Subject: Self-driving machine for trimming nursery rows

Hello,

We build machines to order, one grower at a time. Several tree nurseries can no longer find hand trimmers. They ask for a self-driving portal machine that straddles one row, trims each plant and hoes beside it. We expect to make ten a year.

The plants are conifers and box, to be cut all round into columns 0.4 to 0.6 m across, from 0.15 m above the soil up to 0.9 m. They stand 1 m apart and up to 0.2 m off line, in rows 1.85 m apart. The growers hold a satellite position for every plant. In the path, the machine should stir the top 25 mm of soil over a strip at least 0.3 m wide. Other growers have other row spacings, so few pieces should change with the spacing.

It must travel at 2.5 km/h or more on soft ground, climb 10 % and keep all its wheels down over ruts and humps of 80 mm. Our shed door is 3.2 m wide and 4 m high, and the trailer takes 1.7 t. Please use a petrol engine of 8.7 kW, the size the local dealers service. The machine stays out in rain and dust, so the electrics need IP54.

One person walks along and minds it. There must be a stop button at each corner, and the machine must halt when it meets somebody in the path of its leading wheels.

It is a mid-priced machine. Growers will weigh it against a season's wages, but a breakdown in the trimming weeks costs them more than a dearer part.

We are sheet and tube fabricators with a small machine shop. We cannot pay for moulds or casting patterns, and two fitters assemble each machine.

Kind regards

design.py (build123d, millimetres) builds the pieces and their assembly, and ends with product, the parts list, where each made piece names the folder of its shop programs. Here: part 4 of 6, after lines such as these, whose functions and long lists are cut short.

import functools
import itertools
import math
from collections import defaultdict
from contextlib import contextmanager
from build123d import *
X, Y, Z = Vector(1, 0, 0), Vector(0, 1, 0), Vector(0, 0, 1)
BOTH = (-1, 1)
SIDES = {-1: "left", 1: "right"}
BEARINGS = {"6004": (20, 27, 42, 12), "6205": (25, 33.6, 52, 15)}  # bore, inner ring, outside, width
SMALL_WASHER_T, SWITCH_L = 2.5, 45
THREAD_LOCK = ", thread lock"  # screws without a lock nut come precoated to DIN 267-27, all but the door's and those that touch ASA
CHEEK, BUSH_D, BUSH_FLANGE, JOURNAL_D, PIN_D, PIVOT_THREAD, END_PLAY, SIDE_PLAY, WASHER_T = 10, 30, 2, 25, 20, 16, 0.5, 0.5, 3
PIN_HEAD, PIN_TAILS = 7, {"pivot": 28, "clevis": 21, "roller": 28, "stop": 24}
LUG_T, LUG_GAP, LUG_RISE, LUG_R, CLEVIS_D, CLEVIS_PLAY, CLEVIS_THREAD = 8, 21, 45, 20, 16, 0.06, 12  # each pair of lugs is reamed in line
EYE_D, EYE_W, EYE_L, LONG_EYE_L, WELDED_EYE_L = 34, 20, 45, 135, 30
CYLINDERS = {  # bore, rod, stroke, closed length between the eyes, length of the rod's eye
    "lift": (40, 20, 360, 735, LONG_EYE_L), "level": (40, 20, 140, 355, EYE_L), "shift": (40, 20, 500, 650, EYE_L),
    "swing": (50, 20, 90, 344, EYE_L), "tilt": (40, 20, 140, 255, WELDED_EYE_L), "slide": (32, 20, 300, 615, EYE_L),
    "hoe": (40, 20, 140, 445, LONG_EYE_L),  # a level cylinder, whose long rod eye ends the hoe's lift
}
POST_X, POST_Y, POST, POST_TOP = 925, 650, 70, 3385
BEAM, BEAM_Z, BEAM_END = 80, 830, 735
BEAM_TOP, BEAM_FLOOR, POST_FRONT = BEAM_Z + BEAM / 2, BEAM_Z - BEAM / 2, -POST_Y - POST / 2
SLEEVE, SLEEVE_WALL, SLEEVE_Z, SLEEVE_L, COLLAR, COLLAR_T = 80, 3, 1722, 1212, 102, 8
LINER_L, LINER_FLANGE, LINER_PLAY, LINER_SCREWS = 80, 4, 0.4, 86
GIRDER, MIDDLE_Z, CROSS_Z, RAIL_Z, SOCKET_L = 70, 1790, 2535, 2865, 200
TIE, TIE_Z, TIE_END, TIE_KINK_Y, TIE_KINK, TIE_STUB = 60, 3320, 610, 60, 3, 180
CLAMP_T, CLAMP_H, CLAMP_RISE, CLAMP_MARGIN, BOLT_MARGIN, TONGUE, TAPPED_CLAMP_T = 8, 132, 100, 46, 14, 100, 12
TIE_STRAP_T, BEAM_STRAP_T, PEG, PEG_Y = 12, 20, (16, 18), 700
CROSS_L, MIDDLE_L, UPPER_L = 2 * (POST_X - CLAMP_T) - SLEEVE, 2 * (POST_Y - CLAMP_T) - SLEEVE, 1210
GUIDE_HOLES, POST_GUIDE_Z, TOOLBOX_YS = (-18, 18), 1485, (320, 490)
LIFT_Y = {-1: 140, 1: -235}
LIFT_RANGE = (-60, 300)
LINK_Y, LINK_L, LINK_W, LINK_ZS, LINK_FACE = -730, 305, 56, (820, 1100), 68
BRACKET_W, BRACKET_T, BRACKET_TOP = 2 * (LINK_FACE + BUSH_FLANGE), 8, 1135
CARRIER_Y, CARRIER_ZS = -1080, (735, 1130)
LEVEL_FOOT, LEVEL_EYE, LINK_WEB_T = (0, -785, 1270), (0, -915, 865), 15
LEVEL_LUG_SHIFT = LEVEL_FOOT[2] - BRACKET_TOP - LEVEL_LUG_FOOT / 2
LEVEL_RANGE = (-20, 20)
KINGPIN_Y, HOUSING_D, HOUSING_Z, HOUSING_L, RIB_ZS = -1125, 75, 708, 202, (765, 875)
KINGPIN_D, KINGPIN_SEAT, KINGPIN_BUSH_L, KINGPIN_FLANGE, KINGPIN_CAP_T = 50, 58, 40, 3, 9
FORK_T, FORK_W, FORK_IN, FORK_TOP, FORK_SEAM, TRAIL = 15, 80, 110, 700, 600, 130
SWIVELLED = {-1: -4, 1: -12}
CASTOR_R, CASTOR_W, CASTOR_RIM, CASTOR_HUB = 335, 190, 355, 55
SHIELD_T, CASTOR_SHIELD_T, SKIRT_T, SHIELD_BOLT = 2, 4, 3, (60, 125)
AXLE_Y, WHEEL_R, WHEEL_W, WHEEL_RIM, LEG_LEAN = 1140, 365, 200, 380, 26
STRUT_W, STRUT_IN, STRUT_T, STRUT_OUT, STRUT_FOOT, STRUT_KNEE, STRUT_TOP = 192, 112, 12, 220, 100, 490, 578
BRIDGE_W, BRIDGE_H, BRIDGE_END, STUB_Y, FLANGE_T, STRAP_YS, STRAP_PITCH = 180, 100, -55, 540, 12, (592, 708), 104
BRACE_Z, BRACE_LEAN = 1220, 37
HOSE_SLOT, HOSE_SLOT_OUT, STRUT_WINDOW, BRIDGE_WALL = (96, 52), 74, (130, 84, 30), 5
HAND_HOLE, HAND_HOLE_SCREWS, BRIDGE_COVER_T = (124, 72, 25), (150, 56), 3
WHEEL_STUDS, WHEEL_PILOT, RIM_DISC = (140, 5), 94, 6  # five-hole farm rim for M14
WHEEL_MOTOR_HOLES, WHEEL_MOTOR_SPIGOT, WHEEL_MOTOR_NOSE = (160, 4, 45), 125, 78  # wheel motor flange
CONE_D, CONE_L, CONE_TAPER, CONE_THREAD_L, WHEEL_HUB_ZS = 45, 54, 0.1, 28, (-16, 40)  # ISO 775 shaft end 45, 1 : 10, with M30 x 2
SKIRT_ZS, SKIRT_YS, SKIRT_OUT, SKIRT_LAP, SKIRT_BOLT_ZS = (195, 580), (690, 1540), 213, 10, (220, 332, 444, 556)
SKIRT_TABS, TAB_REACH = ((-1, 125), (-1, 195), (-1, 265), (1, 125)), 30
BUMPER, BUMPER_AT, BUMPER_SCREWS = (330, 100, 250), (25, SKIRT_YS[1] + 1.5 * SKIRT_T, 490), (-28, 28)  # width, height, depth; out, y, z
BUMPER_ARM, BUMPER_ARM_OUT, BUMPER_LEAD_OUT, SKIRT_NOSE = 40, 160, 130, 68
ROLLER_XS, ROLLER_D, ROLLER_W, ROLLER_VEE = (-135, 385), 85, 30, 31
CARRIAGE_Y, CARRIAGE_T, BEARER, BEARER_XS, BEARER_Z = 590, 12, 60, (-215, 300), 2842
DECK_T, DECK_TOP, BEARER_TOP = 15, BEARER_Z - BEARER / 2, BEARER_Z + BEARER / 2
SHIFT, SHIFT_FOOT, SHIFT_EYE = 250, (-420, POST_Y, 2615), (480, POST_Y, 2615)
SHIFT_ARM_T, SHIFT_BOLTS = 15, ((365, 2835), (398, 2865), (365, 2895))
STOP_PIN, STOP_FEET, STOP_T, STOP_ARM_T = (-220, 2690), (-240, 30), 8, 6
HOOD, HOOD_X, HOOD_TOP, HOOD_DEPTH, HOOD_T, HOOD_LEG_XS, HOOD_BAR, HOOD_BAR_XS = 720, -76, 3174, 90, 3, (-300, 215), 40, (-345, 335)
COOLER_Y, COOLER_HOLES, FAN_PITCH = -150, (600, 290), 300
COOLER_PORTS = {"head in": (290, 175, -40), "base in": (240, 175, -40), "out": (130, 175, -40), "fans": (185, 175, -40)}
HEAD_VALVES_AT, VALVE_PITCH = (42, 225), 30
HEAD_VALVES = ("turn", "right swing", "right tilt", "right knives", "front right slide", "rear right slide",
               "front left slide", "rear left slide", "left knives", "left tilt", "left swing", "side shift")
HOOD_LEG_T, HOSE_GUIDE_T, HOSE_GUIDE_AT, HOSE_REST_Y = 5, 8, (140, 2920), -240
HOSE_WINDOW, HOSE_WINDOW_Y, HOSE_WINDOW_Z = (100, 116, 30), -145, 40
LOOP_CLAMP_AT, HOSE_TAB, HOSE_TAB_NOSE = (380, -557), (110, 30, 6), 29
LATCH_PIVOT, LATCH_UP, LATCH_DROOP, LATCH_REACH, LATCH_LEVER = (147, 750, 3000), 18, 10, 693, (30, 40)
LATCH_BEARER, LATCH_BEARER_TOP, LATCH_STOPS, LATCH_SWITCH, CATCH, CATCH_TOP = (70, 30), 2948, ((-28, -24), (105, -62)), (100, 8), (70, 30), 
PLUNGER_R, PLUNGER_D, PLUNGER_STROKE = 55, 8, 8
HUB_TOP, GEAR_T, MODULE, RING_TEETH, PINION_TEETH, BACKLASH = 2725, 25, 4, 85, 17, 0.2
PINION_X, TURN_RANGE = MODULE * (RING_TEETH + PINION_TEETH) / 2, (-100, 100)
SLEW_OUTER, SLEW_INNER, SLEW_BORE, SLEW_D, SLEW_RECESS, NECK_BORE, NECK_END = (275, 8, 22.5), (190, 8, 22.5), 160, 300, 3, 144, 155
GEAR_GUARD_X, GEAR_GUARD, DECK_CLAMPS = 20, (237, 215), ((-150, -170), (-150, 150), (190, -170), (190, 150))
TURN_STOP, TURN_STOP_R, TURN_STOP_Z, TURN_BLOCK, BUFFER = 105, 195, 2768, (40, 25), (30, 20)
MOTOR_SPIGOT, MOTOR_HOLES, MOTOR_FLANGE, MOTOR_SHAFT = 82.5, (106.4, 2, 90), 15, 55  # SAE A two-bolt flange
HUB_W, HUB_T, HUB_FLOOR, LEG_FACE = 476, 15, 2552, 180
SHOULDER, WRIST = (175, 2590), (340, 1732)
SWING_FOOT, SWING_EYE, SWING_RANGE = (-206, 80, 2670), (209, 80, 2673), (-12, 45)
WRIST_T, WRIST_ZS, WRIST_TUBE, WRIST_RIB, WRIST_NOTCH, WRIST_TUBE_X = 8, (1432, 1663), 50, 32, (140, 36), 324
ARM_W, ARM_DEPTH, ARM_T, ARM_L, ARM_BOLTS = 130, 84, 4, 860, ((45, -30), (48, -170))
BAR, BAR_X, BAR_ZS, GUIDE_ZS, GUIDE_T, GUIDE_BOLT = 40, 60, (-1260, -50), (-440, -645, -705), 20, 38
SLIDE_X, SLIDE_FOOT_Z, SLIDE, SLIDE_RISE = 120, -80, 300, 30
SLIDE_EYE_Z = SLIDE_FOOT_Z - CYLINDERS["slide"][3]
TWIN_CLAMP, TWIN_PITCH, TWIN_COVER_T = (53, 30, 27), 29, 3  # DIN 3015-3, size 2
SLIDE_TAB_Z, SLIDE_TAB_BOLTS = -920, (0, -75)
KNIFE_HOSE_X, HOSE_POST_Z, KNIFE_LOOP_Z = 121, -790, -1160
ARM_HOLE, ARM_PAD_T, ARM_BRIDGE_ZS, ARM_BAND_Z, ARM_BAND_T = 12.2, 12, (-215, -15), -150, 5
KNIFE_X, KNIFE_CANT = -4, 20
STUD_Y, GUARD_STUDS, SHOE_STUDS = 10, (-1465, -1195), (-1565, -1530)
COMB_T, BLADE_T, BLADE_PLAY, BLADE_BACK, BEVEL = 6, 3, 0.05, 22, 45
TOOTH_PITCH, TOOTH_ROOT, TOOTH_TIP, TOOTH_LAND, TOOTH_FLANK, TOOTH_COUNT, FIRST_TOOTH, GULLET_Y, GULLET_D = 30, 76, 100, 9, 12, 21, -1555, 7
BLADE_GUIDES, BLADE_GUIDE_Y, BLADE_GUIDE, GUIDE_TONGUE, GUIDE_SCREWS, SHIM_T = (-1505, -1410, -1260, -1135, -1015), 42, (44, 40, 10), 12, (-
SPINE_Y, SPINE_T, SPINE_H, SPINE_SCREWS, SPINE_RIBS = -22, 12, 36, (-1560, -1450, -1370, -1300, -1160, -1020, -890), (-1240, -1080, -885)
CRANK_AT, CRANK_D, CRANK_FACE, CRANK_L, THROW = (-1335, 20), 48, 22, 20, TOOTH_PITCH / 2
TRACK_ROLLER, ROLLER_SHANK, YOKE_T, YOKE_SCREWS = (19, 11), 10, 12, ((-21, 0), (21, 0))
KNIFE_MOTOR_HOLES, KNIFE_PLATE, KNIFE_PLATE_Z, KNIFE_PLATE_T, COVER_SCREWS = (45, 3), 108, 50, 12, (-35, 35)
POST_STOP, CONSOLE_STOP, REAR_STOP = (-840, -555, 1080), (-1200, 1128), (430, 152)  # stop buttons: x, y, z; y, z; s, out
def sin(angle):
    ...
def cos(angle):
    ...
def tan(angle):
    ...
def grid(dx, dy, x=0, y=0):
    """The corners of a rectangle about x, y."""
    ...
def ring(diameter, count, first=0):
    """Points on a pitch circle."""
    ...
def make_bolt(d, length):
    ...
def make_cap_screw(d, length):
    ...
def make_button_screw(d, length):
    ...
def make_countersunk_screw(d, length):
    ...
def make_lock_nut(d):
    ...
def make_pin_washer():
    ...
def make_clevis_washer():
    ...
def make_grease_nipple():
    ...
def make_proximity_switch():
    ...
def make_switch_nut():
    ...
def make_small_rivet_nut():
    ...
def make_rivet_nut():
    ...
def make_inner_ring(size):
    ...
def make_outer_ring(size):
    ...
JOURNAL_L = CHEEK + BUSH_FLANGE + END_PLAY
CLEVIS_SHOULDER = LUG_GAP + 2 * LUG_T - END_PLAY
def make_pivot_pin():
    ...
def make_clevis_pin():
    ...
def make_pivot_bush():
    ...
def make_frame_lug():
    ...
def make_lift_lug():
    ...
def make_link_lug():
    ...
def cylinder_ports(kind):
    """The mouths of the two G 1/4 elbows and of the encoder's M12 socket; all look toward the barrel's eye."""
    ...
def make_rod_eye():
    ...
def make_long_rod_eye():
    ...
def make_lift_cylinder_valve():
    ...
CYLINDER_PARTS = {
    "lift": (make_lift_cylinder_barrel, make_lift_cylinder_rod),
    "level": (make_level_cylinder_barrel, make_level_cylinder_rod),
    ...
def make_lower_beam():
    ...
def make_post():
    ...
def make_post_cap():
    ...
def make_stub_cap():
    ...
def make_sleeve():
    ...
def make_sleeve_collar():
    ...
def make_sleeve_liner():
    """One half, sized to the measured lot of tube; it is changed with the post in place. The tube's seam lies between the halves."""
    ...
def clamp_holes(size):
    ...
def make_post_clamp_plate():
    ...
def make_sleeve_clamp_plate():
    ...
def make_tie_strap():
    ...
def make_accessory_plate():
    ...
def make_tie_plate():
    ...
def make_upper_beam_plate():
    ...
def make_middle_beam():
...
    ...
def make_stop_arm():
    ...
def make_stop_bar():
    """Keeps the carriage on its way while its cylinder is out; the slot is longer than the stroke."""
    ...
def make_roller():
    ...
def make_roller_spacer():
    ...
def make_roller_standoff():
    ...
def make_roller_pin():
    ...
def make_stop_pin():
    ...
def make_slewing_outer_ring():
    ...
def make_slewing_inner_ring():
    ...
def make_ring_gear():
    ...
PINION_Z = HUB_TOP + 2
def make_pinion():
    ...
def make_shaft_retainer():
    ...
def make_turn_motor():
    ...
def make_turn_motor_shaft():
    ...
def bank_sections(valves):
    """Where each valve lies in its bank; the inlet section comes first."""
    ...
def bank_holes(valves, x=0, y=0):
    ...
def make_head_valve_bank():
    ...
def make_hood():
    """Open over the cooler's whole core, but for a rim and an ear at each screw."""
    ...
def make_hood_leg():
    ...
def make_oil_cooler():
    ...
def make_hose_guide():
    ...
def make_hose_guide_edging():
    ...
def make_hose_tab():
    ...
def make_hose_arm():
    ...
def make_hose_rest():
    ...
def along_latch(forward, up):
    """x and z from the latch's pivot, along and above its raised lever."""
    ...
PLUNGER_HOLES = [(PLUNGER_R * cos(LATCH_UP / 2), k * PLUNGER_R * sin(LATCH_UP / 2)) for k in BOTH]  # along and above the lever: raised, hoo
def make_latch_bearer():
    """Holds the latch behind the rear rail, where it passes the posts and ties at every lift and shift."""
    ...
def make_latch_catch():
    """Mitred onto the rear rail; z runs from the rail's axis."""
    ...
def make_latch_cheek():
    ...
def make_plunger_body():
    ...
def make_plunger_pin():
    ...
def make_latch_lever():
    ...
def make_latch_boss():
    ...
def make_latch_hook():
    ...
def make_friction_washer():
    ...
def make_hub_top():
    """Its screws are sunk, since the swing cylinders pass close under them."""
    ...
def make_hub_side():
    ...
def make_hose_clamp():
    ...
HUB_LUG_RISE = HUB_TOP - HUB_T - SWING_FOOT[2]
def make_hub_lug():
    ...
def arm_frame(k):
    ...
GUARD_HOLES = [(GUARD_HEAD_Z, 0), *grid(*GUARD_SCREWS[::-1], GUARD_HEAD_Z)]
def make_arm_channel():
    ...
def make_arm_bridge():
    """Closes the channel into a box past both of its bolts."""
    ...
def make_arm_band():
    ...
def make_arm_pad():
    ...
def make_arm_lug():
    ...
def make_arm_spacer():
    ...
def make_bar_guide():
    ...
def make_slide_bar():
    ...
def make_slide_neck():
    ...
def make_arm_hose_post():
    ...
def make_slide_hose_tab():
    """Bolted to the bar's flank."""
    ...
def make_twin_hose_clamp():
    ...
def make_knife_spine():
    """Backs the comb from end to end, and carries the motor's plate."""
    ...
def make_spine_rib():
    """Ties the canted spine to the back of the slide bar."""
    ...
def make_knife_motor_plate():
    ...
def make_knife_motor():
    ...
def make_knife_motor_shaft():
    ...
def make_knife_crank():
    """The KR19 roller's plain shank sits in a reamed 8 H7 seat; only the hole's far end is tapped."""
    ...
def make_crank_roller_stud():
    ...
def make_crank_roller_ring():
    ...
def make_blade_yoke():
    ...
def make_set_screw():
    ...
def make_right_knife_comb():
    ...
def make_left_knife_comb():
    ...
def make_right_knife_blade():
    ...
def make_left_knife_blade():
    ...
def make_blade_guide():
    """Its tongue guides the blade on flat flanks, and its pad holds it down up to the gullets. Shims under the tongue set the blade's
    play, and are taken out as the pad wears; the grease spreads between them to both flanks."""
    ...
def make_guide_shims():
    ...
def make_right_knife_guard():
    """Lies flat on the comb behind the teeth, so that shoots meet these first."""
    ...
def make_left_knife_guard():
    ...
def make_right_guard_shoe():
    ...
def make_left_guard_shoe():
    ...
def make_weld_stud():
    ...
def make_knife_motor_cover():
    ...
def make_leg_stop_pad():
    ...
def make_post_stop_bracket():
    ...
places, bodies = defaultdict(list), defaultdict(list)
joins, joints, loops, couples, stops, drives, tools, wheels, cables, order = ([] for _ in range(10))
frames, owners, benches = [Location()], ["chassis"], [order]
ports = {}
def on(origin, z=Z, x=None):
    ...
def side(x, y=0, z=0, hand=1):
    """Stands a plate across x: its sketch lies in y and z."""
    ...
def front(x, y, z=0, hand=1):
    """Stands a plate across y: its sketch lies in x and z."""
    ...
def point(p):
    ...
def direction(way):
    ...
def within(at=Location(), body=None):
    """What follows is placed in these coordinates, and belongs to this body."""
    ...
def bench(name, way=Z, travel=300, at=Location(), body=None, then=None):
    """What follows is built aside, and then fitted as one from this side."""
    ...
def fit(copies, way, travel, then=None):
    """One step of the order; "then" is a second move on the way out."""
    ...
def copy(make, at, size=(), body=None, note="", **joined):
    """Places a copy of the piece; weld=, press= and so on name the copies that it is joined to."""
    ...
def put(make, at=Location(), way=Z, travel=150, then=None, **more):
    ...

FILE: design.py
def screws(d, length, heads, out, grip=None, kind=make_bolt, travel=None, then=None, lock=THREAD_LOCK):
    """Screws whose heads lie at these points and look along out; with a grip, each has a lock nut."""
    names = [put(kind, on(head, out), out, travel or length + 2, None if grip else then, size=(d, length), note="" if grip else lock) for head in heads]
    for head in heads if grip else ():
        put(make_lock_nut, on(Vector(head) - out * grip, -out), -out, length - grip + 2, then, size=(d,))
    return names


def rivet_nuts(d, mouths, out, wall):
    for mouth in mouths:
        put(make_rivet_nut if d == 8 else make_small_rivet_nut, on(mouth, -out), out, 20, crimp=wall)


def pin_nut(face, out, body=None):
    put(make_pin_washer, on(face, out), out, 29, body=body)
    put(make_lock_nut, on(Vector(face) + out * WASHER_T, out), out, 26, size=(PIVOT_THREAD,), body=body)


def bearing(size, at, way, inner_body, outer_body, seat):
    """A bearing, pressed into its seat."""
    return fit([copy(make_inner_ring, at, (size,), inner_body), copy(make_outer_ring, at, (size,), outer_body, press=seat)], way, 80)


def bush(centre, out, cheek):
    """Pressed into a cheek from inside; centre lies on the outer face of the plate that turns within."""
    put(make_pivot_bush, on(centre, out), -out, 15, press=cheek)


def pivot(centre, out, body):
    put(make_pivot_pin, on(Vector(centre) + out * JOURNAL_L, out), out, 52, body=body)
    pin_nut(Vector(centre) - out * CHEEK, -out, body)
    put(make_grease_nipple, on(Vector(centre) + out * (JOURNAL_L + PIN_HEAD), out), out, 8, body=body)


def lugs(make, eye, up, across, base, rise=LUG_RISE):
    """A pair of lugs for a cylinder's eye, welded to the base."""
    return [put(make, on(Vector(eye) - up * rise + across * (k * (LUG_GAP + LUG_T) / 2), across, up.cross(across)), up, 30, weld=base) for k in BOTH]


def clevis(eye, out, body, gap=LUG_GAP, pin=make_clevis_pin):
    face = Vector(eye) - out * (gap / 2 + LUG_T)
    put(pin, on(Vector(eye) + out * (gap / 2 + LUG_T), out), out, gap + 38, body=body)
    put(make_clevis_washer, on(face, -out), -out, 22, body=body)
    put(make_lock_nut, on(face - out * SMALL_WASHER_T, -out), -out, 19, size=(CLEVIS_THREAD,), body=body)


def joint(name, kind, parent, child, at, axis, span=None, **more):
    joints.append({"name": name, "type": kind, "on": parent, "moves": child, "at": point(at), "axis": direction(axis), **({"range": span} if span else {}), **more})


def drive(name, by, rated, peak, speed, brake=True):
    # Only the wheels have a friction brake; elsewhere "brake" is the load-holding valve
    drives.append({"joint": name, "by": by, "rated": rated, "peak": peak, "speed": speed, "brake": brake})


def port(name, at, out, body=None):
    """Where a hose or cable ends, and the way it leaves."""
    ports[name] = (body or owners[-1], point(at), direction(out))


def cylinder(name, kind, foot, eye, across, fixed, moving, way, travel=80, swings=True, pins=(1, 1)):
    """A cylinder pinned between two bodies. Its ports look back along its axis, toward the barrel's eye."""
    foot, eye = Vector(foot), Vector(eye)
    along, eye_length = (eye - foot).normalized(), CYLINDERS[kind][4]
    outer, inner = (f"{name} barrel", f"{name} rod") if swings else (fixed, moving)
    with bench(f"{name} cylinder", way, travel):
        parts = fit([copy(CYLINDER_PARTS[kind][0], on(foot, along, across), body=outer),
                     copy(CYLINDER_PARTS[kind][1], on(eye - along * eye_length, along, across), body=inner)], along, 0)
        if kind == "lift":
            put(make_lift_cylinder_valve, on(foot, along, across), along.cross(across), 40, body=outer)
        if eye_length != WELDED_EYE_L:
            put(make_rod_eye if eye_length == EYE_L else make_long_rod_eye, on(eye, along, across), along, 25, body=inner)
    for end, body, k in zip((foot, eye), (fixed, moving), pins):
        clevis(end, across * k, body)
    with within(on(foot, along, across), outer):
        for label, mouth in cylinder_ports(kind).items():
            port(f"{name} {label}", mouth, -Z)
    if swings:
        joint(f"{name} barrel", "hinge", fixed, outer, foot, across)
        joint(f"{name} rod", "slide", outer, inner, eye, along)
        loops.append({"between": [inner, moving], "at": point(eye), "axis": direction(across)})
    return parts


# ---------------------------------------------------------------- Assembly: frame

def clamp(centre, out, size, plate=make_sleeve_clamp_plate, heads=None, nuts=True, then=None, far_t=CLAMP_T):
    """Closes a clamp round a post or sleeve: the loose plate on the side out, four bolts and their nuts."""
    # At 30 N m the bolts bend plates and straps to 255 MPa at most, squeeze the tube with 48 kN and hold 19 kN by friction, for which no join is listed
    centre, heads, across = Vector(centre), heads or out, X if out.Z else Z.cross(out)
    if plate:
        put(plate, on(centre + out * (size + CLAMP_T) / 2, out, across), out, 20, then)
    screws(12, size + (40 if nuts else 20), [centre + heads * (size / 2 + CLAMP_T) + across * u + out.cross(across) * v for u, v in clamp_holes(size)],
           heads, nuts and size + CLAMP_T + far_t, travel=250 if size > POST else 140, then=None if plate else then)


def lift_eyes(hand):
    return Vector(hand * POST_X, LIFT_Y[hand], BEAM_TOP + LUG_RISE), Vector(hand * POST_X, LIFT_Y[hand], MIDDLE_Z - GIRDER / 2 - LUG_RISE)


def side_frame(hand):
    x, mouths = hand * POST_X, (Location(), on((0, 0, SLEEVE_L), -Z))
    with bench("side frame", X * hand):
        beam = put(make_lower_beam, on((x, BEAM_END, BEAM_Z), -Y))
        posts = [put(make_post, on((x, end * POST_Y, BEAM_TOP), Z, Y), weld=beam) for end in BOTH]
        lugs(make_lift_lug if hand > 0 else make_frame_lug, lift_eyes(hand)[0], Z, X, beam)
        if hand < 0:
            put(make_post_stop_bracket, Pos(0, 0, POST_STOP[2]), X, weld=posts[0])
        with within(Pos(x, 0, 0)):
            castor_bracket(posts[0], beam, hand)
        for end in BOTH:
            with bench("sleeve", Z, POST_TOP - SLEEVE_Z + 20, Pos(x, end * POST_Y, SLEEVE_Z), "portal"):
                sleeve = put(make_sleeve)
                for mouth in mouths:
                    put(make_sleeve_collar, mouth, X, weld=sleeve)
                for mouth in mouths:
                    with within(mouth * Pos(0, 0, -COLLAR_T)):
                        for turn in (0, 180):
                            put(make_sleeve_liner, Rot(0, 0, turn), -Z)
                        screws(6, 12, [(u, v, -LINER_FLANGE) for u, v in grid(LINER_SCREWS, LINER_SCREWS)], -Z, kind=make_button_screw)
        for end, post in zip(BOTH, posts):
            put(make_post_cap, Pos(x, end * POST_Y, POST_TOP - 3), press=post)


def end_plates(beam, centre, along, length):
    return [put(make_sleeve_clamp_plate, on(Vector(centre) + along * (k * (length + CLAMP_T) / 2), along, Z.cross(along)), along * k, weld=beam) for k in BOTH]


def portal():
    """The upper frame, which rides on the posts."""
    with within(body="portal"):
        for end in BOTH:
            with bench("cross beam", Y * end):
                beam = put(make_cross_beam if end < 0 else make_rear_cross_beam, on((-CROSS_L / 2, end * POST_Y, CROSS_Z), X))
                end_plates(beam, (0, end * POST_Y, CROSS_Z), X, CROSS_L)
                if end > 0:
                    shift_anchors(beam)
                else:
                    loop_anchor(beam)
            for hand in BOTH:
                clamp((hand * POST_X, end * POST_Y, CROSS_Z), X * hand, SLEEVE)
        for hand in BOTH:
            with bench("middle beam", X * hand, 600):
                beam = put(make_middle_beam, on((hand * POST_X, MIDDLE_L / 2, MIDDLE_Z), -Y))
                if hand > 0:
                    put(make_middle_beam_socket, on((POST_X, SOCKET_L - MIDDLE_L / 2, MIDDLE_Z - 1), -Y), -Y, 220, weld=beam)
                end_plates(beam, (hand * POST_X, 0, MIDDLE_Z), Y, MIDDLE_L)
                lugs(make_frame_lug, lift_eyes(hand)[1], -Z, X, beam)
                if hand < 0:
                    shelf(beam)
            for end in BOTH:
                clamp((hand * POST_X, end * POST_Y, MIDDLE_Z), Y * end, SLEEVE, make_accessory_plate)
        for end in BOTH:
            with bench("rail", Y * end):
                rail = put(make_rail, on((-CROSS_L / 2, end * POST_Y, RAIL_Z), X, Y + Z))
                end_plates(rail, (0, end * POST_Y, RAIL_Z), X, CROSS_L)
                if end > 0:
                    put(make_latch_catch, on((LATCH_PIVOT[0] - LATCH_REACH - 52, POST_Y, CATCH_TOP - CATCH[1] / 2), Y), Y, weld=rail)
        for hand in BOTH:
            with bench("upper beam", X * hand):
                beam = put(make_upper_beam, on((hand * (POST_X + (SLEEVE - GIRDER) / 2), UPPER_L / 2, RAIL_Z), -Y, X * hand))
                for end in BOTH:
                    put(make_upper_beam_plate, side(hand * (POST_X + (SLEEVE + CLAMP_T) / 2), end * POST_Y, RAIL_Z, -end), X * hand, weld=beam)
            for end in BOTH:
                clamp((hand * POST_X, end * POST_Y, RAIL_Z), X * hand, SLEEVE, plate=None, then=X * -100 * hand)
    joint("lift", "slide", "chassis", "portal", (-POST_X, -POST_Y, SLEEVE_Z), Z, LIFT_RANGE)
    # The controller keeps the two cylinders in step; the left one hangs, the right one stands
    left = cylinder("left lift", "lift", *lift_eyes(-1)[::-1], X, "portal", "chassis", -Y, swings=False)
    cylinder("right lift", "lift", *lift_eyes(1), -X, "chassis", "portal", -Y, swings=False)
    drive("lift", left, 18000, 37000, 150)  # the force is that of both cylinders
    stops.extend({"joint": "lift", "at": end, "between": left} for end in LIFT_RANGE)


def top_ties():
    for hand in BOTH:
        x = hand * POST_X - (POST - TIE) / 2
        with bench("top tie", -X):
            if hand < 0:
                ends = [put(make_left_tie, on((x, TIE_END, TIE_Z), -Y))] * 2
            else:
                kink = (x, TIE_KINK_Y, TIE_Z - (TIE_END - TIE_KINK_Y) * tan(TIE_KINK))
                rear = put(make_right_tie_rear, on(kink, Y * cos(TIE_KINK) + Z * sin(TIE_KINK), -X))
                fore = put(make_right_tie_front, on(kink, Z * sin(TIE_KINK) - Y * cos(TIE_KINK), X), -Y, weld=rear)
                ends = [put(make_right_tie_stub, on((x, -TIE_END, TIE_Z), Y), -Y, weld=fore), rear]
            for end, tie in zip(BOTH, ends):
                put(make_tie_plate, side(hand * POST_X - (POST + CLAMP_T) / 2, end * POST_Y, TIE_Z, -end), -X, weld=tie)
        for end in BOTH:
            strapped = hand < 0 or end < 0
            if strapped:
                for k in BOTH:
                    put(make_tie_strap, side(hand * POST_X + (POST + TIE_STRAP_T) / 2, end * POST_Y, TIE_Z + k * CLAMP_RISE / 2), X)
            else:
                antenna()
            clamp((hand * POST_X, end * POST_Y, TIE_Z), X, POST, None, -X, far_t=TIE_STRAP_T if strapped else CLAMP_T)


# ---------------------------------------------------------------- Assembly: running gear

def castor_bracket(post, beam, hand):
    back = put(make_bracket_back, front(0, POST_FRONT - BRACKET_T / 2, (BRACKET_TOP + BEAM_FLOOR) / 2), -Y, weld=[post, beam])
    cheeks = [put(make_bracket_cheek, side(k * (BRACKET_W + CHEEK) / 2), X * k, weld=back) for k in BOTH]
    lugs(make_level_lug, Vector(LEVEL_FOOT) - Z * LEVEL_LUG_SHIFT, -Y, X, [post, back], POST_FRONT - LEVEL_FOOT[1])
    if hand > 0:
        hoe_outrigger(beam)
    for k, cheek in zip(BOTH, cheeks):
        for z in LINK_ZS:
            bush((k * LINK_FACE, LINK_Y, z), X * k, cheek)


def castor(hand):
    name = SIDES[hand]
    lower, upper, carrier, fork, wheel = (f"{name} {part}" for part in ("lower link", "upper link", "carrier", "fork", "castor wheel"))
    link_at = lambda k, z: side(k * (LINK_FACE - CHEEK / 2), LINK_Y - LINK_L / 2, z)
    with within(Pos(hand * POST_X, 0, 0)):
        with bench("lower link", -Y, body=lower):
            web = put(make_link_web, Pos(Vector(LEVEL_EYE) - Z * (LUG_RISE + LINK_WEB_T / 2)))
            lugs(make_link_lug, LEVEL_EYE, Z, X, web)
            for k in BOTH:
                put(make_level_link, link_at(k, LINK_ZS[0]), X * k, weld=web)
        ram = cylinder(f"{name} level", "level", LEVEL_FOOT, LEVEL_EYE, X, "chassis", lower, Z * 0.32 - Y, 200)
        with bench("upper link", -Y, body=upper):
            web = put(make_link_web, Pos(0, LINK_Y - LINK_L + 90, LINK_ZS[1]))
            for k in BOTH:
                put(make_level_link, link_at(k, LINK_ZS[1]), X * k, weld=web)
        with bench("carrier", -Y, body=carrier):
            plate = put(make_carrier_front, front(0, CARRIER_Y + BRACKET_T / 2, sum(CARRIER_ZS) / 2))
            cheeks = [put(make_carrier_cheek, side(k * (BRACKET_W + CHEEK) / 2), X * k, weld=plate) for k in BOTH]
            ribs = [put(make_housing_rib, Pos(0, KINGPIN_Y, z), -Y, weld=plate) for z in RIB_ZS]
            housing = put(make_kingpin_housing, Pos(0, KINGPIN_Y, HOUSING_Z), -Y, weld=ribs)
            if hand > 0:
                console_arm(plate)
            for k, cheek in zip(BOTH, cheeks):
                for z in LINK_ZS:
                    bush((k * LINK_FACE, LINK_Y - LINK_L, z), X * k, cheek)
            with within(Pos(0, KINGPIN_Y, HOUSING_Z)):
                put(make_kingpin_bush, way=-Z, press=housing)
                put(make_kingpin_bush, on((0, 0, HOUSING_L), -Z), press=housing)
                put(make_grease_nipple, front(0, -HOUSING_D / 2, HOUSING_L / 2), -Y, 8)
        for body, z in zip((lower, upper), LINK_ZS):
            for x, y in grid(2 * LINK_FACE, LINK_L, 0, LINK_Y - LINK_L / 2):
                pivot((x, y, z), X * (x / LINK_FACE), body)
        joint(f"{name} level", "hinge", "chassis", lower, (0, LINK_Y, LINK_ZS[0]), -X, LEVEL_RANGE)
        joint(carrier, "hinge", lower, carrier, (0, LINK_Y - LINK_L, LINK_ZS[0]), X)
        joint(upper, "hinge", "chassis", upper, (0, LINK_Y, LINK_ZS[1]), -X)
        loops.append({"between": [upper, carrier], "at": point((0, LINK_Y - LINK_L, LINK_ZS[1])), "axis": X})
        drive(f"{name} level", ram, 2000, 2900, 10)

    with within(Pos(hand * POST_X, KINGPIN_Y) * Rot(0, 0, SWIVELLED[hand])):
        axle = Vector(0, -TRAIL, CASTOR_R)
        with bench("castor", -Z, 250, body=fork):
            crown = put(make_fork_crown, Pos(0, 0, FORK_TOP))
            put(make_kingpin, Pos(0, 0, FORK_TOP), weld=crown)
            for k in BOTH:
                put(make_fork_leg, side(k * (FORK_IN + FORK_T / 2), axle.Y, axle.Z), -Z, weld=crown)
            with bench("castor wheel", -Y - Z, 600, on(axle, X, -Z)):
                rim, tread = fit([copy(make_castor_rim, Location(), body=wheel), copy(make_castor_tyre, Rot(180, 0, 0), body=wheel)], Z, 0)
                bearing("6205", Pos(0, 0, -CASTOR_HUB), -Z, fork, wheel, rim)
                put(make_castor_axle, travel=250)
                bearing("6205", on((0, 0, CASTOR_HUB), -Z), Z, fork, wheel, rim)
                for k in BOTH:
                    put(make_axle_spacer, on((0, 0, k * CASTOR_HUB), Z * k), Z * k)
            for k, shield in zip(BOTH, (make_left_castor_shield, make_right_castor_shield)):
                face = axle + X * k * (FORK_IN + FORK_T + CASTOR_SHIELD_T)
                put(shield, Pos(axle), X * k)
                screws(12, 35, [face], X * k)
                screws(8, 16, [face + Vector(0, *SHIELD_BOLT)], X * k)
        with within(Pos(0, 0, KINGPIN_TOP), fork):
            put(make_kingpin_cap, travel=20)
            screws(12, 30, [(0, 0, KINGPIN_CAP_T)], Z)
        joint(f"{name} swivel", "hinge", carrier, fork, (0, 0, HOUSING_Z), Z)
        joint(wheel, "hinge", fork, wheel, axle, -X)
        wheels.append([wheel, tread])


def skirts():
    """Only the wheel on the engine's side has them."""
    with within(Pos(-POST_X, 0, 0)):
        put(make_outer_skirt, way=-X, travel=300)
        screws(8, 12, [(-SKIRT_OUT - SKIRT_T / 2, *on_leg(k * (STRUT_W / 2 + TAB_REACH), s)) for k, s in SKIRT_TABS], -X, kind=make_button_screw)
        put(make_inner_skirt, way=X, travel=200)
        for k, y, zs in zip(BOTH, SKIRT_YS, (SKIRT_BOLT_ZS, SKIRT_BOLT_ZS[::3])):
            screws(8, 20, [(-SKIRT_LAP, y + k * 1.5 * SKIRT_T, z) for z in zs], Y * k, 2 * SKIRT_T, make_button_screw)


def bumper(hand):
    """Guards the wheel's track, on the skirts' nose or on an arm; it lies in the chain of the stop buttons."""
    with within(on((hand * (POST_X + BUMPER_AT[0]), *BUMPER_AT[1:]), Y, X * hand)):
        put(make_safety_bumper)
        screws(8, 20, [(x, 0, -BRACKET_T if hand > 0 else -2 * SKIRT_T) for x in BUMPER_SCREWS], -Z)
        port(f"{SIDES[hand]} bumper", (BUMPER_LEAD_OUT - BUMPER_AT[0], -hand * BUMPER[1] / 2, 10), Y * -hand)


def leg_frame(hand):
    return on((0, AXLE_Y, WHEEL_R), X * hand, BEHIND_LEG * hand)


def rear_stop_seat(hand):
    return leg_frame(hand) * on((hand * (STRUT_W / 2 + BRACKET_T), *REAR_STOP), X * hand, -Z)


def drive_leg(hand):
    wheel, leg, bridge_s = f"{SIDES[hand]} drive wheel", leg_frame(hand), STRUT_TOP - BRIDGE_H / 2
    face, slope = STRUT_IN + STRUT_T, (Y + Z).normalized()
    with within(Pos(hand * POST_X, 0, 0)):
        with bench("drive leg", -Z, 15, then=Y * 400):
            with within(leg):
                plate = put(make_strut_plate, Pos(0, 0, STRUT_IN + STRUT_T / 2))
                channel = put(make_strut_channel, weld=plate)
                knee = Vector(0, (STRUT_TOP + STRUT_KNEE) / 2, face + (STRUT_TOP - STRUT_KNEE) / 2)
                put(make_strut_cap, on(knee + slope * 2.5, slope), slope, weld=channel)
                bridge = put(make_strut_bridge, Pos(0, bridge_s, BRIDGE_END), -Z, weld=plate)
                put(make_bridge_cap, Pos(0, bridge_s, BRIDGE_END - BRACKET_T / 2), -Z, weld=bridge)
                for k, s in SKIRT_TABS if hand < 0 else ():
                    put(make_skirt_tab, on((k * hand * (STRUT_W / 2 + TAB_REACH), s, SKIRT_OUT - (SKIRT_T + BRACKET_T) / 2), Z, X * k * hand), X * k * hand, weld=channel)
            put(make_leg_stop_pad, rear_stop_seat(hand) * Pos(0, 0, -BRACKET_T / 2), Y, weld=channel)
            if hand > 0:
                boom = put(make_bumper_arm, front(BUMPER_ARM_OUT, BUMPER_AT[1] - BRACKET_T, BUMPER_AT[2]), Y, weld=channel)
                put(make_bumper_plate, front(BUMPER_AT[0], BUMPER_AT[1] - BRACKET_T / 2, BUMPER_AT[2]), Y, weld=boom)
            stub = put(make_strut_stub, on((0, STUB_Y, STUB_Z), Y), -Y, weld=bridge)
            for k in BOTH:
                put(make_strut_gusset, side(k * (BEAM + BRACKET_T) / 2), -Z - Y, weld=[stub, bridge])
            with bench("strut flange"):
                flange = put(make_strut_flange, Pos(0, sum(STRAP_YS) / 2, BEAM_FLOOR - FLANGE_T / 2), weld=stub)
                put(make_strut_peg, Pos(0, PEG_Y, BEAM_FLOOR - PEG[1] / 2), weld=flange)
            brace = put(make_strut_brace, on(BRACE_TOP, DOWN_BRACE, -X), UP_LEG, weld=bridge)
            put(make_post_clamp_plate, front(0, BRACE_TOP.Y - CLAMP_T / 2, BRACE_Z), -Y, weld=brace)
            put(make_stub_cap, front(0, STUB_Y, STUB_Z), -Y, 30, press=stub)
        clamp((0, POST_Y, BRACE_Z), -Y, POST, make_post_clamp_plate)
        for y in STRAP_YS:
            put(make_beam_strap, Pos(0, y, BEAM_TOP + BEAM_STRAP_T / 2), X * -hand)
        # At 60 N m each bolt pulls with 24 kN, and bends its strap to 225 MPa
        screws(12, 120, [(k * STRAP_PITCH / 2, y, BEAM_TOP + BEAM_STRAP_T) for k in BOTH[::hand] for y in STRAP_YS], Z, travel=135)
        with within(leg):
            put(make_hose_slot_edging, on((0, STRUT_TOP - BRIDGE_WALL / 2, HOSE_SLOT_OUT), Y), Y, 20, glue=bridge)
            with within(Pos(0, bridge_s, BRIDGE_END - BRACKET_T)):
                put(make_bridge_cover, Pos(0, 0, -BRIDGE_COVER_T / 2), -Z)
                screws(6, 12, [(x, y, -BRIDGE_COVER_T) for x, y in grid(*HAND_HOLE_SCREWS)], -Z, kind=make_button_screw)
            spin = Rot(0, 0, -90 - hand * LEG_LEAN)
            motor = fit([copy(make_wheel_motor, Pos(0, 0, face)), copy(make_wheel_motor_shaft, spin, body=wheel)], Z, 300)
            screws(12, 30, [(x, y, face + 16) for x, y in ring(*WHEEL_MOTOR_HOLES)], Z, kind=make_cap_screw)
            for letter, k in zip("AB", BOTH):
                port(f"{wheel} {letter}", (k * 18, 150, face + 55), Y)
            port(f"{wheel} encoder", (0, 150, face + 30), Y)
            with within(spin, wheel):
                put(make_wheel_hub, way=-Z)
                put(make_hub_nut, on((0, 0, WHEEL_HUB_ZS[0]), -Z), -Z, 30)
                _, tread = fit([copy(make_drive_rim, Location()), copy(make_drive_tyre, Rot(90 + 90 * hand, 0, 0))], -Z, 300)
                screws(14, 20, [(x, y, -RIM_DISC / 2) for x, y in ring(*WHEEL_STUDS)], -Z, travel=200)
        joint(wheel, "hinge", "chassis", wheel, (0, AXLE_Y, WHEEL_R), -X)
        drive(wheel, motor, 700, 850, 130)
        wheels.append([wheel, tread])


# ---------------------------------------------------------------- Assembly: carriage

def shift_anchors(beam):
    lugs(make_frame_lug, SHIFT_FOOT, Z, Y, beam)
    for x in STOP_FEET:
        put(make_crush_tube, front(x, POST_Y + GIRDER / 2, CROSS_Z), Y, weld=beam)


def loop_anchor(beam):
    """Holds the fixed end of the hoses' loop to the carriage."""
    with within(on((*LOOP_CLAMP_AT, CROSS_Z - GIRDER / 2), Z, Y)):
        put(make_hose_tab, way=-Z, weld=beam)
        put(make_hose_clamp, on((0, 0, 0), -Z, Y), travel=20)
        screws(8, 16, [(0, 0, -HOSE_TAB[2])], -Z)

def valves(bank, make, served, at, screw_length, grip=None):
    with within(at):
        put(make)
        screws(8, screw_length, [(x, y, 10) for x, y in bank_holes(served)], Z, grip, make_cap_screw, 150)
        for name, x in bank_sections(served).items():
            for label, mouth, out in (("A", (x, -20, 120), Z), ("B", (x, 20, 120), Z), ("encoder", (x, 55, 57), Z)):
                port(f"{bank if name == 'inlet' else name} valve {label}", mouth, out)


def roller(x, z, end):
    name, upper = f"roller {len(places['Roller']) + 1}", z > RAIL_Z
    with within(on((x, end * POST_Y, z), Y * end, Z if upper else -Z)):
        with bench("roller", X, 25):
            wheel = put(make_roller, body=name)
            bearing("6004", Pos(0, 0, -ROLLER_W / 2), -Z, "carriage", name, wheel)
            put(make_roller_spacer, Pos(0, 0, BEARINGS["6004"][3] - ROLLER_W / 2))
            bearing("6004", on((0, 0, ROLLER_W / 2), -Z), Z, "carriage", name, wheel)
        put(make_roller_standoff, on((0, 0, -ROLLER_W / 2), -Z), X, 60)
        put(make_roller_pin, Pos(0, 0, ROLLER_W / 2), travel=120)
        pin_nut((0, 0, CARRIAGE_Y - CARRIAGE_T - POST_Y), -Z)
        joint(name, "hinge", "carriage", name, (0, 0, 0), Z)
    if upper:
        couples.append({"follows": name, "drive": "side shift", "between": [wheel, f"Rail-{1 + (end > 0)}"], "friction": True})


def carriage():
    plate_y, deck_floor = CARRIAGE_Y - CARRIAGE_T / 2, DECK_TOP - DECK_T
    stop_faces = [Rot(0, 0, 180 + k * TURN_STOP) * Pos(TURN_STOP_R, k * (TURN_BLOCK[0] / 2 + BUFFER[1]), TURN_STOP_Z) for k in BOTH]
    with within(body="carriage"):
        with bench("carriage", Z, 900):
            deck = put(make_deck, Pos(0, 0, DECK_TOP - DECK_T / 2))
            for turn in (0, 180):
                put(make_gear_guard, Pos(GEAR_GUARD_X, 0, deck_floor) * Rot(0, 0, turn), -Z, weld=deck)
            for k, face in zip(BOTH, stop_faces):
                put(make_turn_stop, face * side(0, hand=k), -Z, weld=deck)
            bearers = [put(make_carriage_bearer, on((x, CARRIAGE_Y - CARRIAGE_T, BEARER_Z), -Y), weld=deck) for x in BEARER_XS]
            for end in BOTH:
                plate = put(make_carriage_plate, front(0, end * plate_y), Y * end, weld=bearers)
                with within(Pos(0, end * (HOOD / 2 - HOOD_LEG_T - HOOD_BAR / 2), BEARER_TOP + HOOD_BAR / 2)):
                    bar = put(make_hood_bar, on((HOOD_BAR_XS[0], 0, 0), X), weld=bearers)
                    for x, dx in itertools.product(HOOD_LEG_XS, GUIDE_HOLES):
                        put(make_hood_bar_ferrule, front(x + dx, HOOD_BAR / 2), Y * end, 50, weld=bar)
            put(make_stop_arm, front(0, CARRIAGE_Y - STOP_ARM_T / 2), -Z, weld=plate)
            latch_bracket(plate)
            for k, face in zip(BOTH, stop_faces):
                with within(face):
                    put(make_turn_buffer, front(0, 0, hand=k), Y * -k, 18)
            slew = Pos(0, 0, HUB_TOP + GEAR_T)
            fit([copy(make_slewing_outer_ring, slew), copy(make_slewing_inner_ring, slew, body="head")], -Z, 100)
            screws(10, 30, [(x, y, DECK_TOP) for x, y in ring(*SLEW_OUTER)], Z, kind=make_cap_screw)
            with within(Pos(PINION_X, 0, DECK_TOP)):
                motor = fit([copy(make_turn_motor, Location()), copy(make_turn_motor_shaft, Location(), body="turn motor")], Z, 200)
                screws(12, 30, [(x, y, MOTOR_FLANGE) for x, y in ring(*MOTOR_HOLES)], Z, kind=make_cap_screw, travel=32, then=X * -90)
                for letter, k in zip("AB", BOTH):
                    port(f"turn {letter}", (-52, k * 16, 50 - k * 8), -X)
                port("turn encoder", (0, 46, 105), Y)
                with within(body="turn motor"):
                    pinion = put(make_pinion, Pos(0, 0, PINION_Z - DECK_TOP), -Z)
                    shaft_screw()
            valves("head", make_head_valve_bank, HEAD_VALVES, Pos(*HEAD_VALVES_AT, DECK_TOP) * Rot(0, 0, 180), 20)
            gear = hub()
            for end in BOTH:
                for x, z in ROLLERS[:2]:
                    roller(x, z, end)
        for end in BOTH:
            for x, z in ROLLERS[2:]:
                roller(x, z, end)
        ram = cylinder("side shift", "shift", SHIFT_FOOT, SHIFT_EYE, Y, "portal", "carriage", Z, 50, swings=False, pins=())
        with bench("shift arm", X, 150, then=Y * -300):
            arm = put(make_shift_arm, front(0, CARRIAGE_Y - CARRIAGE_T - SHIFT_ARM_T / 2))
            ledge = put(make_shift_shelf, Pos(SHIFT_EYE[0] - 5, CARRIAGE_Y - CARRIAGE_T + 50, SHIFT_EYE[2] + LUG_RISE + 6), Y, weld=arm)
            lugs(make_frame_lug, SHIFT_EYE, -Z, Y, ledge)
        screws(12, 30, [(x, CARRIAGE_Y - CARRIAGE_T - SHIFT_ARM_T, z) for x, z in SHIFT_BOLTS], -Y, travel=100)
    joint("side shift", "slide", "portal", "carriage", (0, -POST_Y, RAIL_Z), X, (-SHIFT, SHIFT))
    joint("head turn", "hinge", "carriage", "head", (0, 0, HUB_TOP + GEAR_T), Z, TURN_RANGE)
    joint("turn motor", "hinge", "carriage", "turn motor", (PINION_X, 0, DECK_TOP), Z)
    couples.append({"follows": "turn motor", "drive": "head turn", "ratio": -RING_TEETH / PINION_TEETH, "between": [pinion, gear]})
    drive("head turn", motor, 360, 400, 90)  # relieved at 85 bar; the controller stops the turn when the encoder lags

    bar_y = POST_Y - GIRDER / 2 - STOP_T
    with within(body="portal"):
        put(make_stop_bar, front(0, bar_y + STOP_T / 2), -Y, 12, Z * -300)
        screws(12, 100, [(x, bar_y, CROSS_Z) for x in STOP_FEET], -Y, GIRDER + STOP_T)
    put(make_stop_pin, on((STOP_PIN[0], CARRIAGE_Y + CLEVIS_SHOULDER, STOP_PIN[1]), Y), Y, body="carriage")
    put(make_lock_nut, on((STOP_PIN[0], CARRIAGE_Y - STOP_ARM_T, STOP_PIN[1]), -Y), -Y, 30, size=(CLEVIS_THREAD,), body="carriage")
    clevis(SHIFT_FOOT, -Y, "portal")
    clevis(SHIFT_EYE, Y, "carriage")
    drive("side shift", ram, 2500, 2800, 150)  # relieved at 30 bar
    stops.extend({"joint": "side shift", "at": k * SHIFT, "between": ram} for k in BOTH)


def shaft_screw():
    put(make_shaft_retainer, Pos(0, 0, -MOTOR_SHAFT - 3), -Z, 60)
    screws(8, 20, [(0, 0, -MOTOR_SHAFT - 5)], -Z, kind=make_cap_screw)


def proximity_switch(name, face, out):
    """Screwed flush into a cheek, and locked by its nut."""
    put(make_proximity_switch, on(face, out), out, 20)
    put(make_switch_nut, on(face + out * LUG_T, out), out, SWITCH_L)
    port(name, face + out * SWITCH_L, out)


LATCH_INSIDE = LATCH_LEVER[0] / 2 + SMALL_WASHER_T


def latch_bracket(plate):
    x, y, z = LATCH_PIVOT
    bearer = put(make_latch_bearer, on((x, CARRIAGE_Y, LATCH_BEARER_TOP - LATCH_BEARER[1] / 2), Y), Y, weld=plate)
    for k in BOTH:
        put(make_latch_cheek, front(x, y + k * (LATCH_INSIDE + LUG_T / 2), z), weld=bearer)


def latch():
    """Ties the carriage for transport. A plunger locks it raised or hooked; the controller shifts only while the switch finds it raised."""
    outside = LATCH_INSIDE + LUG_T
    spot = lambda at, y: Plane.XZ.from_local_coords(along_latch(*at)) + Y * y
    with within(Pos(LATCH_PIVOT)):
        with bench("latch", Z, 150, Rot(0, LATCH_UP, 0), "latch"):
            lever = put(make_latch_lever, on((0, 0, 0), (-cos(LATCH_DROOP), 0, -sin(LATCH_DROOP)), -Y))
            put(make_latch_boss, front(0, LATCH_LEVER[0] / 2), Y, weld=lever)
            hook = put(make_latch_hook, front(0, 0), -X, weld=lever)
        for k in BOTH:
            put(make_friction_washer, on(Y * k * LATCH_LEVER[0] / 2, Y * k), Z, 50)
        screws(12, 70, [Y * -outside], -Y, 2 * outside)
        rests = screws(8, 65, [spot(at, outside) for at in LATCH_STOPS], Y, 2 * outside)
        with within(on(spot(PLUNGER_HOLES[0], outside), Y)):
            plunger = fit([copy(make_plunger_body, Location()), copy(make_plunger_pin, Location(), body="latch plunger")], Z, 30)
            joint("latch plunger", "slide", "carriage", "latch plunger", (0, 0, 0), Z, (0, PLUNGER_STROKE), holds_by="hand")
        proximity_switch("latch switch", spot(LATCH_SWITCH, -LATCH_INSIDE), -Y)
        joint("latch", "hinge", "carriage", "latch", (0, 0, 0), Y, (-LATCH_UP, 0), after={"latch plunger": PLUNGER_STROKE}, holds_by=[plunger[1], lever])
    stops.extend([{"joint": "latch", "at": 0, "between": [lever, rests[0]]}, {"joint": "latch", "at": -LATCH_UP, "between": [hook, "Latch catch-1"]}])
    stops.extend({"joint": "latch plunger", "at": end, "between": plunger} for end in (0, PLUNGER_STROKE))


def carriage_fittings():
    bar_z = BEARER_TOP + HOOD_BAR / 2
    with within(body="carriage"):
        latch()
        with bench("hood", Z, 400):
            hood = put(make_hood, on((HOOD_X, 0, HOOD_TOP), -Z))
            for x, y in [(x, end * (HOOD - HOOD_LEG_T) / 2) for x in HOOD_LEG_XS for end in BOTH]:
                put(make_hood_leg, front(x, y, bar_z), -Z, weld=hood)
            put(make_oil_cooler, Pos(HOOD_X, COOLER_Y, HOOD_TOP - HOOD_T), -Z, 350)
            for label, mouth in COOLER_PORTS.items():
                port(f"cooler {label}", Vector(HOOD_X, COOLER_Y, HOOD_TOP - HOOD_T) + mouth, Y)
            screws(8, 16, [(x, y, HOOD_TOP) for x, y in grid(*COOLER_HOLES, HOOD_X, COOLER_Y)], Z, kind=make_button_screw)
        put(make_hose_arm, front(HOOD_LEG_XS[0], -HOOD / 2 - 3, bar_z), -Y, 30)
        for x in HOOD_LEG_XS:
            for end in BOTH:
                extra = 6 * (x == HOOD_LEG_XS[0] and end < 0)
                screws(8, 65 if extra else 60, [(x + dx, end * (HOOD / 2 + extra), bar_z) for dx in GUIDE_HOLES], Y * end, HOOD_BAR + HOOD_LEG_T + extra, then=Z * 85)
        hose_guide(Pos(HOSE_GUIDE_AT[0], -CARRIAGE_Y, HOSE_GUIDE_AT[1]))
    hose_guide(Pos(POST_X, POST / 2 - POST_Y, POST_GUIDE_Z) * Rot(0, 0, 180), "Post-3")
    with within(Pos(POST_X + SLEEVE / 2 - GIRDER, HOSE_REST_Y, RAIL_Z), "portal"):
        rivet_nuts(8, [(0, y, 0) for y in GUIDE_HOLES], -X, "Upper beam-2")
        put(make_hose_rest, side(-3), -X, 30)
        screws(8, 20, [(-6, y, 0) for y in GUIDE_HOLES], -X)


def hose_guide(at, post=None):
    with within(at):
        if post:
            rivet_nuts(8, [(x, 0, 0) for x in GUIDE_HOLES], -Y, post)
        guide = put(make_hose_guide)
        put(make_hose_guide_edging, Pos(0, HOSE_WINDOW_Y, HOSE_WINDOW_Z), travel=20, glue=guide)
        screws(8, 25 if post else 20, [(x, -HOSE_GUIDE_T, 0) for x in GUIDE_HOLES], -Y)


# ---------------------------------------------------------------- Assembly: head

def hub():
    with within(body="head"):
        with bench("ring gear", -Z, 150, Pos(0, 0, HUB_TOP)):
            gear = put(make_ring_gear)
            put(make_hose_neck, press=gear)
        with bench("hub", -Z):
            top = put(make_hub_top, on((0, 0, HUB_TOP - HUB_T / 2), -Z))
            put(make_turn_lug, side(-TURN_STOP_R, -TURN_BLOCK[0] / 2, TURN_STOP_Z), weld=top)
            for k in BOTH:
                lugs(make_hub_lug, (k * SWING_FOOT[0], k * SWING_FOOT[1], SWING_FOOT[2]), -Z, Y, top, HUB_LUG_RISE)
            walls = [put(make_hub_side, front(0, k * (LEG_FACE + BUSH_FLANGE + CHEEK / 2)), -Z, weld=top) for k in BOTH]
            for x, y in grid(2 * SHOULDER[0], 2 * LEG_FACE):
                bush((x, y, SHOULDER[1]), Y * (y / LEG_FACE), walls[y > 0])
        screws(10, 60, [(x, y, HUB_TOP - HUB_T) for x, y in ring(*SLEW_INNER)], -Z, kind=make_countersunk_screw)
    return gear


HOSE_POST_FACE, SLIDE_TAB_FACE = ARM_W / 2 + HOSE_TAB[1], BAR / 2 + HOSE_TAB[2]


def twin_clamp(y, z, under, bolt):
    """Grips a knife's two hoses at one end of their loop."""
    top = TWIN_CLAMP[2] + TWIN_COVER_T
    with within(on((KNIFE_HOSE_X, y, z), Y * y)):
        put(make_twin_hose_clamp, travel=20)
        screws(8, bolt, [(0, 0, top)], Z, top + under)


def knife_slide(name, hand, covered):
    """The bar with its knife, motor and guard. A wrist's two knives face each other, one for each way of the turn; the front motors are covered."""
    slide, crank, follower, blade = (f"{name} {part}" for part in ("slide", "knife crank", "crank roller", "blade"))
    make_comb, make_blade, make_guard, make_shoe = {1: (make_right_knife_comb, make_right_knife_blade, make_right_knife_guard, make_right_guard_shoe),
                                                    -1: (make_left_knife_comb, make_left_knife_blade, make_left_knife_guard, make_left_guard_shoe)}[hand]
    spot, blade_z = lambda x, y, z=0: Vector(x, hand * y, z), COMB_T + BLADE_PLAY
    bar = put(make_slide_bar, Pos(BAR_X, 0, BAR_ZS[0]))
    for k in BOTH:
        put(make_slide_neck, front(0, k * (LUG_GAP + LUG_T) / 2), X, weld=bar)
    with within(on((KNIFE_X, 0, 0), X.rotate(Axis.Z, -hand * KNIFE_CANT), Z)):
        ribs = [put(make_spine_rib, side(x, hand=hand), -Z, weld=bar) for x in SPINE_RIBS]
        spine = put(make_knife_spine, front(0, hand * SPINE_Y), -Z, weld=ribs)
        put(make_knife_motor_plate, Pos(spot(*CRANK_AT, KNIFE_PLATE_Z + KNIFE_PLATE_T / 2)), weld=spine)
        with within(Pos(spot(*CRANK_AT, KNIFE_PLATE_Z + KNIFE_PLATE_T))):
            motor = fit([copy(make_knife_motor, Location()), copy(make_knife_motor_shaft, Rot(0, 0, 90), body=crank)], Z, 80)
            screws(6, 20, [(x, y, -KNIFE_PLATE_T) for x, y in ring(*KNIFE_MOTOR_HOLES)], -Z, kind=make_cap_screw)
            if covered:
                put(make_knife_motor_cover)
                for k in BOTH:
                    screws(6, 12, [(x, k * (KNIFE_PLATE / 2 + SHIELD_T), -KNIFE_PLATE_T / 2) for x in COVER_SCREWS], Y * k, kind=make_button_screw)
            for letter, k in zip("AB", BOTH):
                port(f"{name} knife {letter}", (35, k * 12, 79), X)
            joint(crank, "hinge", slide, crank, (0, 0, 0), Z)
            drive(crank, motor, 11, 20, 6000, brake=False)  # 81 bar when cutting, 150 at the peak
        with within(Pos(spot(*CRANK_AT, CRANK_FACE)) * Rot(0, 0, 90), crank):
            put(make_knife_crank, way=-Z)
            put(make_set_screw, on((0, CRANK_D / 2, CRANK_L / 2), Y), Y, 20, note=THREAD_LOCK)
            fit([copy(make_crank_roller_stud, Pos(-THROW, 0)), copy(make_crank_roller_ring, on((-THROW, 0, -0.6), -Z), body=follower)], -Z, 40)
            pin = Vector(-THROW, 0, -TRACK_ROLLER[1] / 2)
            joint(follower, "hinge", crank, follower, pin, Z)
            loops.append({"between": [blade, follower], "type": "slot", "at": point(pin), "axis": direction(Z), "along": direction(X)})
        with bench("knife", -Z, 60):
            comb = put(make_comb)
            with bench("blade", Z, 60, Pos(0, 0, blade_z), blade):
                put(make_blade)
                put(make_blade_yoke, Pos(spot(*CRANK_AT, BLADE_T)))
                screws(8, 12, [spot(*CRANK_AT) + at for at in YOKE_SCREWS], -Z, kind=make_button_screw)
            for x in BLADE_GUIDES:
                with within(Pos(spot(x, BLADE_GUIDE_Y, COMB_T + SHIM_T))):
                    for dx in GUIDE_SCREWS:
                        put(make_guide_shims, Pos(dx, 0, -SHIM_T))
                    put(make_blade_guide)
                    put(make_grease_nipple, Pos(0, 0, BLADE_GUIDE[2]), travel=8)
                    screws(6, 16, [(dx, 0, BLADE_GUIDE[2]) for dx in GUIDE_SCREWS], Z, kind=make_cap_screw)
            joint(blade, "slide", slide, blade, spot(BLADE_GUIDES[2], BLADE_GUIDE_Y, COMB_T), X)
            tools.append({"on": comb, "at": point(spot(BLADE_GUIDES[2], TOOTH_ROOT, COMB_T)), "payload_kg": 10})
        screws(6, 20, [spot(x, SPINE_Y) for x in SPINE_SCREWS], -Z, kind=make_countersunk_screw)
        for make, studs in ((make_shoe, SHOE_STUDS), (make_guard, GUARD_STUDS)):
            with bench("guard", -Z, 60):
                sheet = put(make)
                for x in studs:
                    put(make_weld_stud, Pos(spot(x, STUD_Y)), weld=sheet)
            for x in studs:
                put(make_lock_nut, Pos(spot(x, STUD_Y, COMB_T)), travel=12, size=(6,))
        screws(8, 10, [spot(x, y, -SHIELD_T) for x, y in GUARD_HOLES], -Z, kind=make_button_screw)
    put(make_slide_hose_tab, front(0, hand * (BAR + HOSE_TAB[2]) / 2, SLIDE_TAB_Z), X)
    screws(8, 60, [(BAR_X, hand * SLIDE_TAB_FACE, SLIDE_TAB_Z + z) for z in SLIDE_TAB_BOLTS], Y * hand, BAR + HOSE_TAB[2])
    twin_clamp(hand * SLIDE_TAB_FACE, SLIDE_TAB_Z, HOSE_TAB[2], 50)


def arm(name, wrist, k):
    slide, flank, ((top_x, top_z), (low_x, low_z)) = f"{name} slide", Y * k, ARM_BOLTS
    with within(arm_frame(k), wrist):
        with bench("arm", flank, 60):
            body = put(make_arm_channel)
            put(make_arm_band, side(-ARM_BAND_T / 2, 0, ARM_BAND_Z), -X, weld=body)
            put(make_arm_pad, front(low_x, -k * (ARM_W / 2 - ARM_T - ARM_PAD_T / 2), low_z), X, weld=body)
            bridge = put(make_arm_bridge, side((ARM_DEPTH + SLIDE_X - SLIDE_RISE) / 2, 0, sum(ARM_BRIDGE_ZS) / 2), X, weld=body)
            lugs(make_arm_lug, (SLIDE_X, 0, SLIDE_FOOT_Z), X, Y, bridge, SLIDE_RISE)
            put(make_arm_hose_post, on((KNIFE_HOSE_X + HOSE_TAB_NOSE, -k * (ARM_W + HOSE_TAB[1]) / 2, HOSE_POST_Z), -X, Z), -flank, weld=body)
            twin_clamp(-k * HOSE_POST_FACE, HOSE_POST_Z, HOSE_TAB[1], 70)
            for z in GUIDE_ZS:
                put(make_bar_guide, Pos(0, 0, z), X)
                screws(8, 20, [(0, j * GUIDE_BOLT, z) for j in BOTH], -X)
            with bench("knife slide", -Z, 850, body=slide):
                knife_slide(name, k, name.startswith("front"))
            joint(slide, "slide", wrist, slide, (BAR_X, 0, GUIDE_ZS[1]), -Z, (0, SLIDE), after={"lift": LIFT_RANGE[1]})
            ram = cylinder(slide, "slide", (SLIDE_X, 0, SLIDE_FOOT_Z), (SLIDE_X, 0, SLIDE_EYE_Z), Y, wrist, slide, X, swings=False)
            drive(slide, ram, 5000, 7300, 200)
            stops.extend({"joint": slide, "at": end, "between": ram} for end in (0, SLIDE))
        put(make_arm_spacer, on((top_x, ARM_T - ARM_W / 2, top_z), Y), Z, 60)
        screws(12, 160, [(top_x, k * ARM_W / 2, top_z)], flank, ARM_W + WRIST_T)
        screws(12, 25, [(low_x, -k * (ARM_W / 2 + WRIST_T), low_z)], -flank)
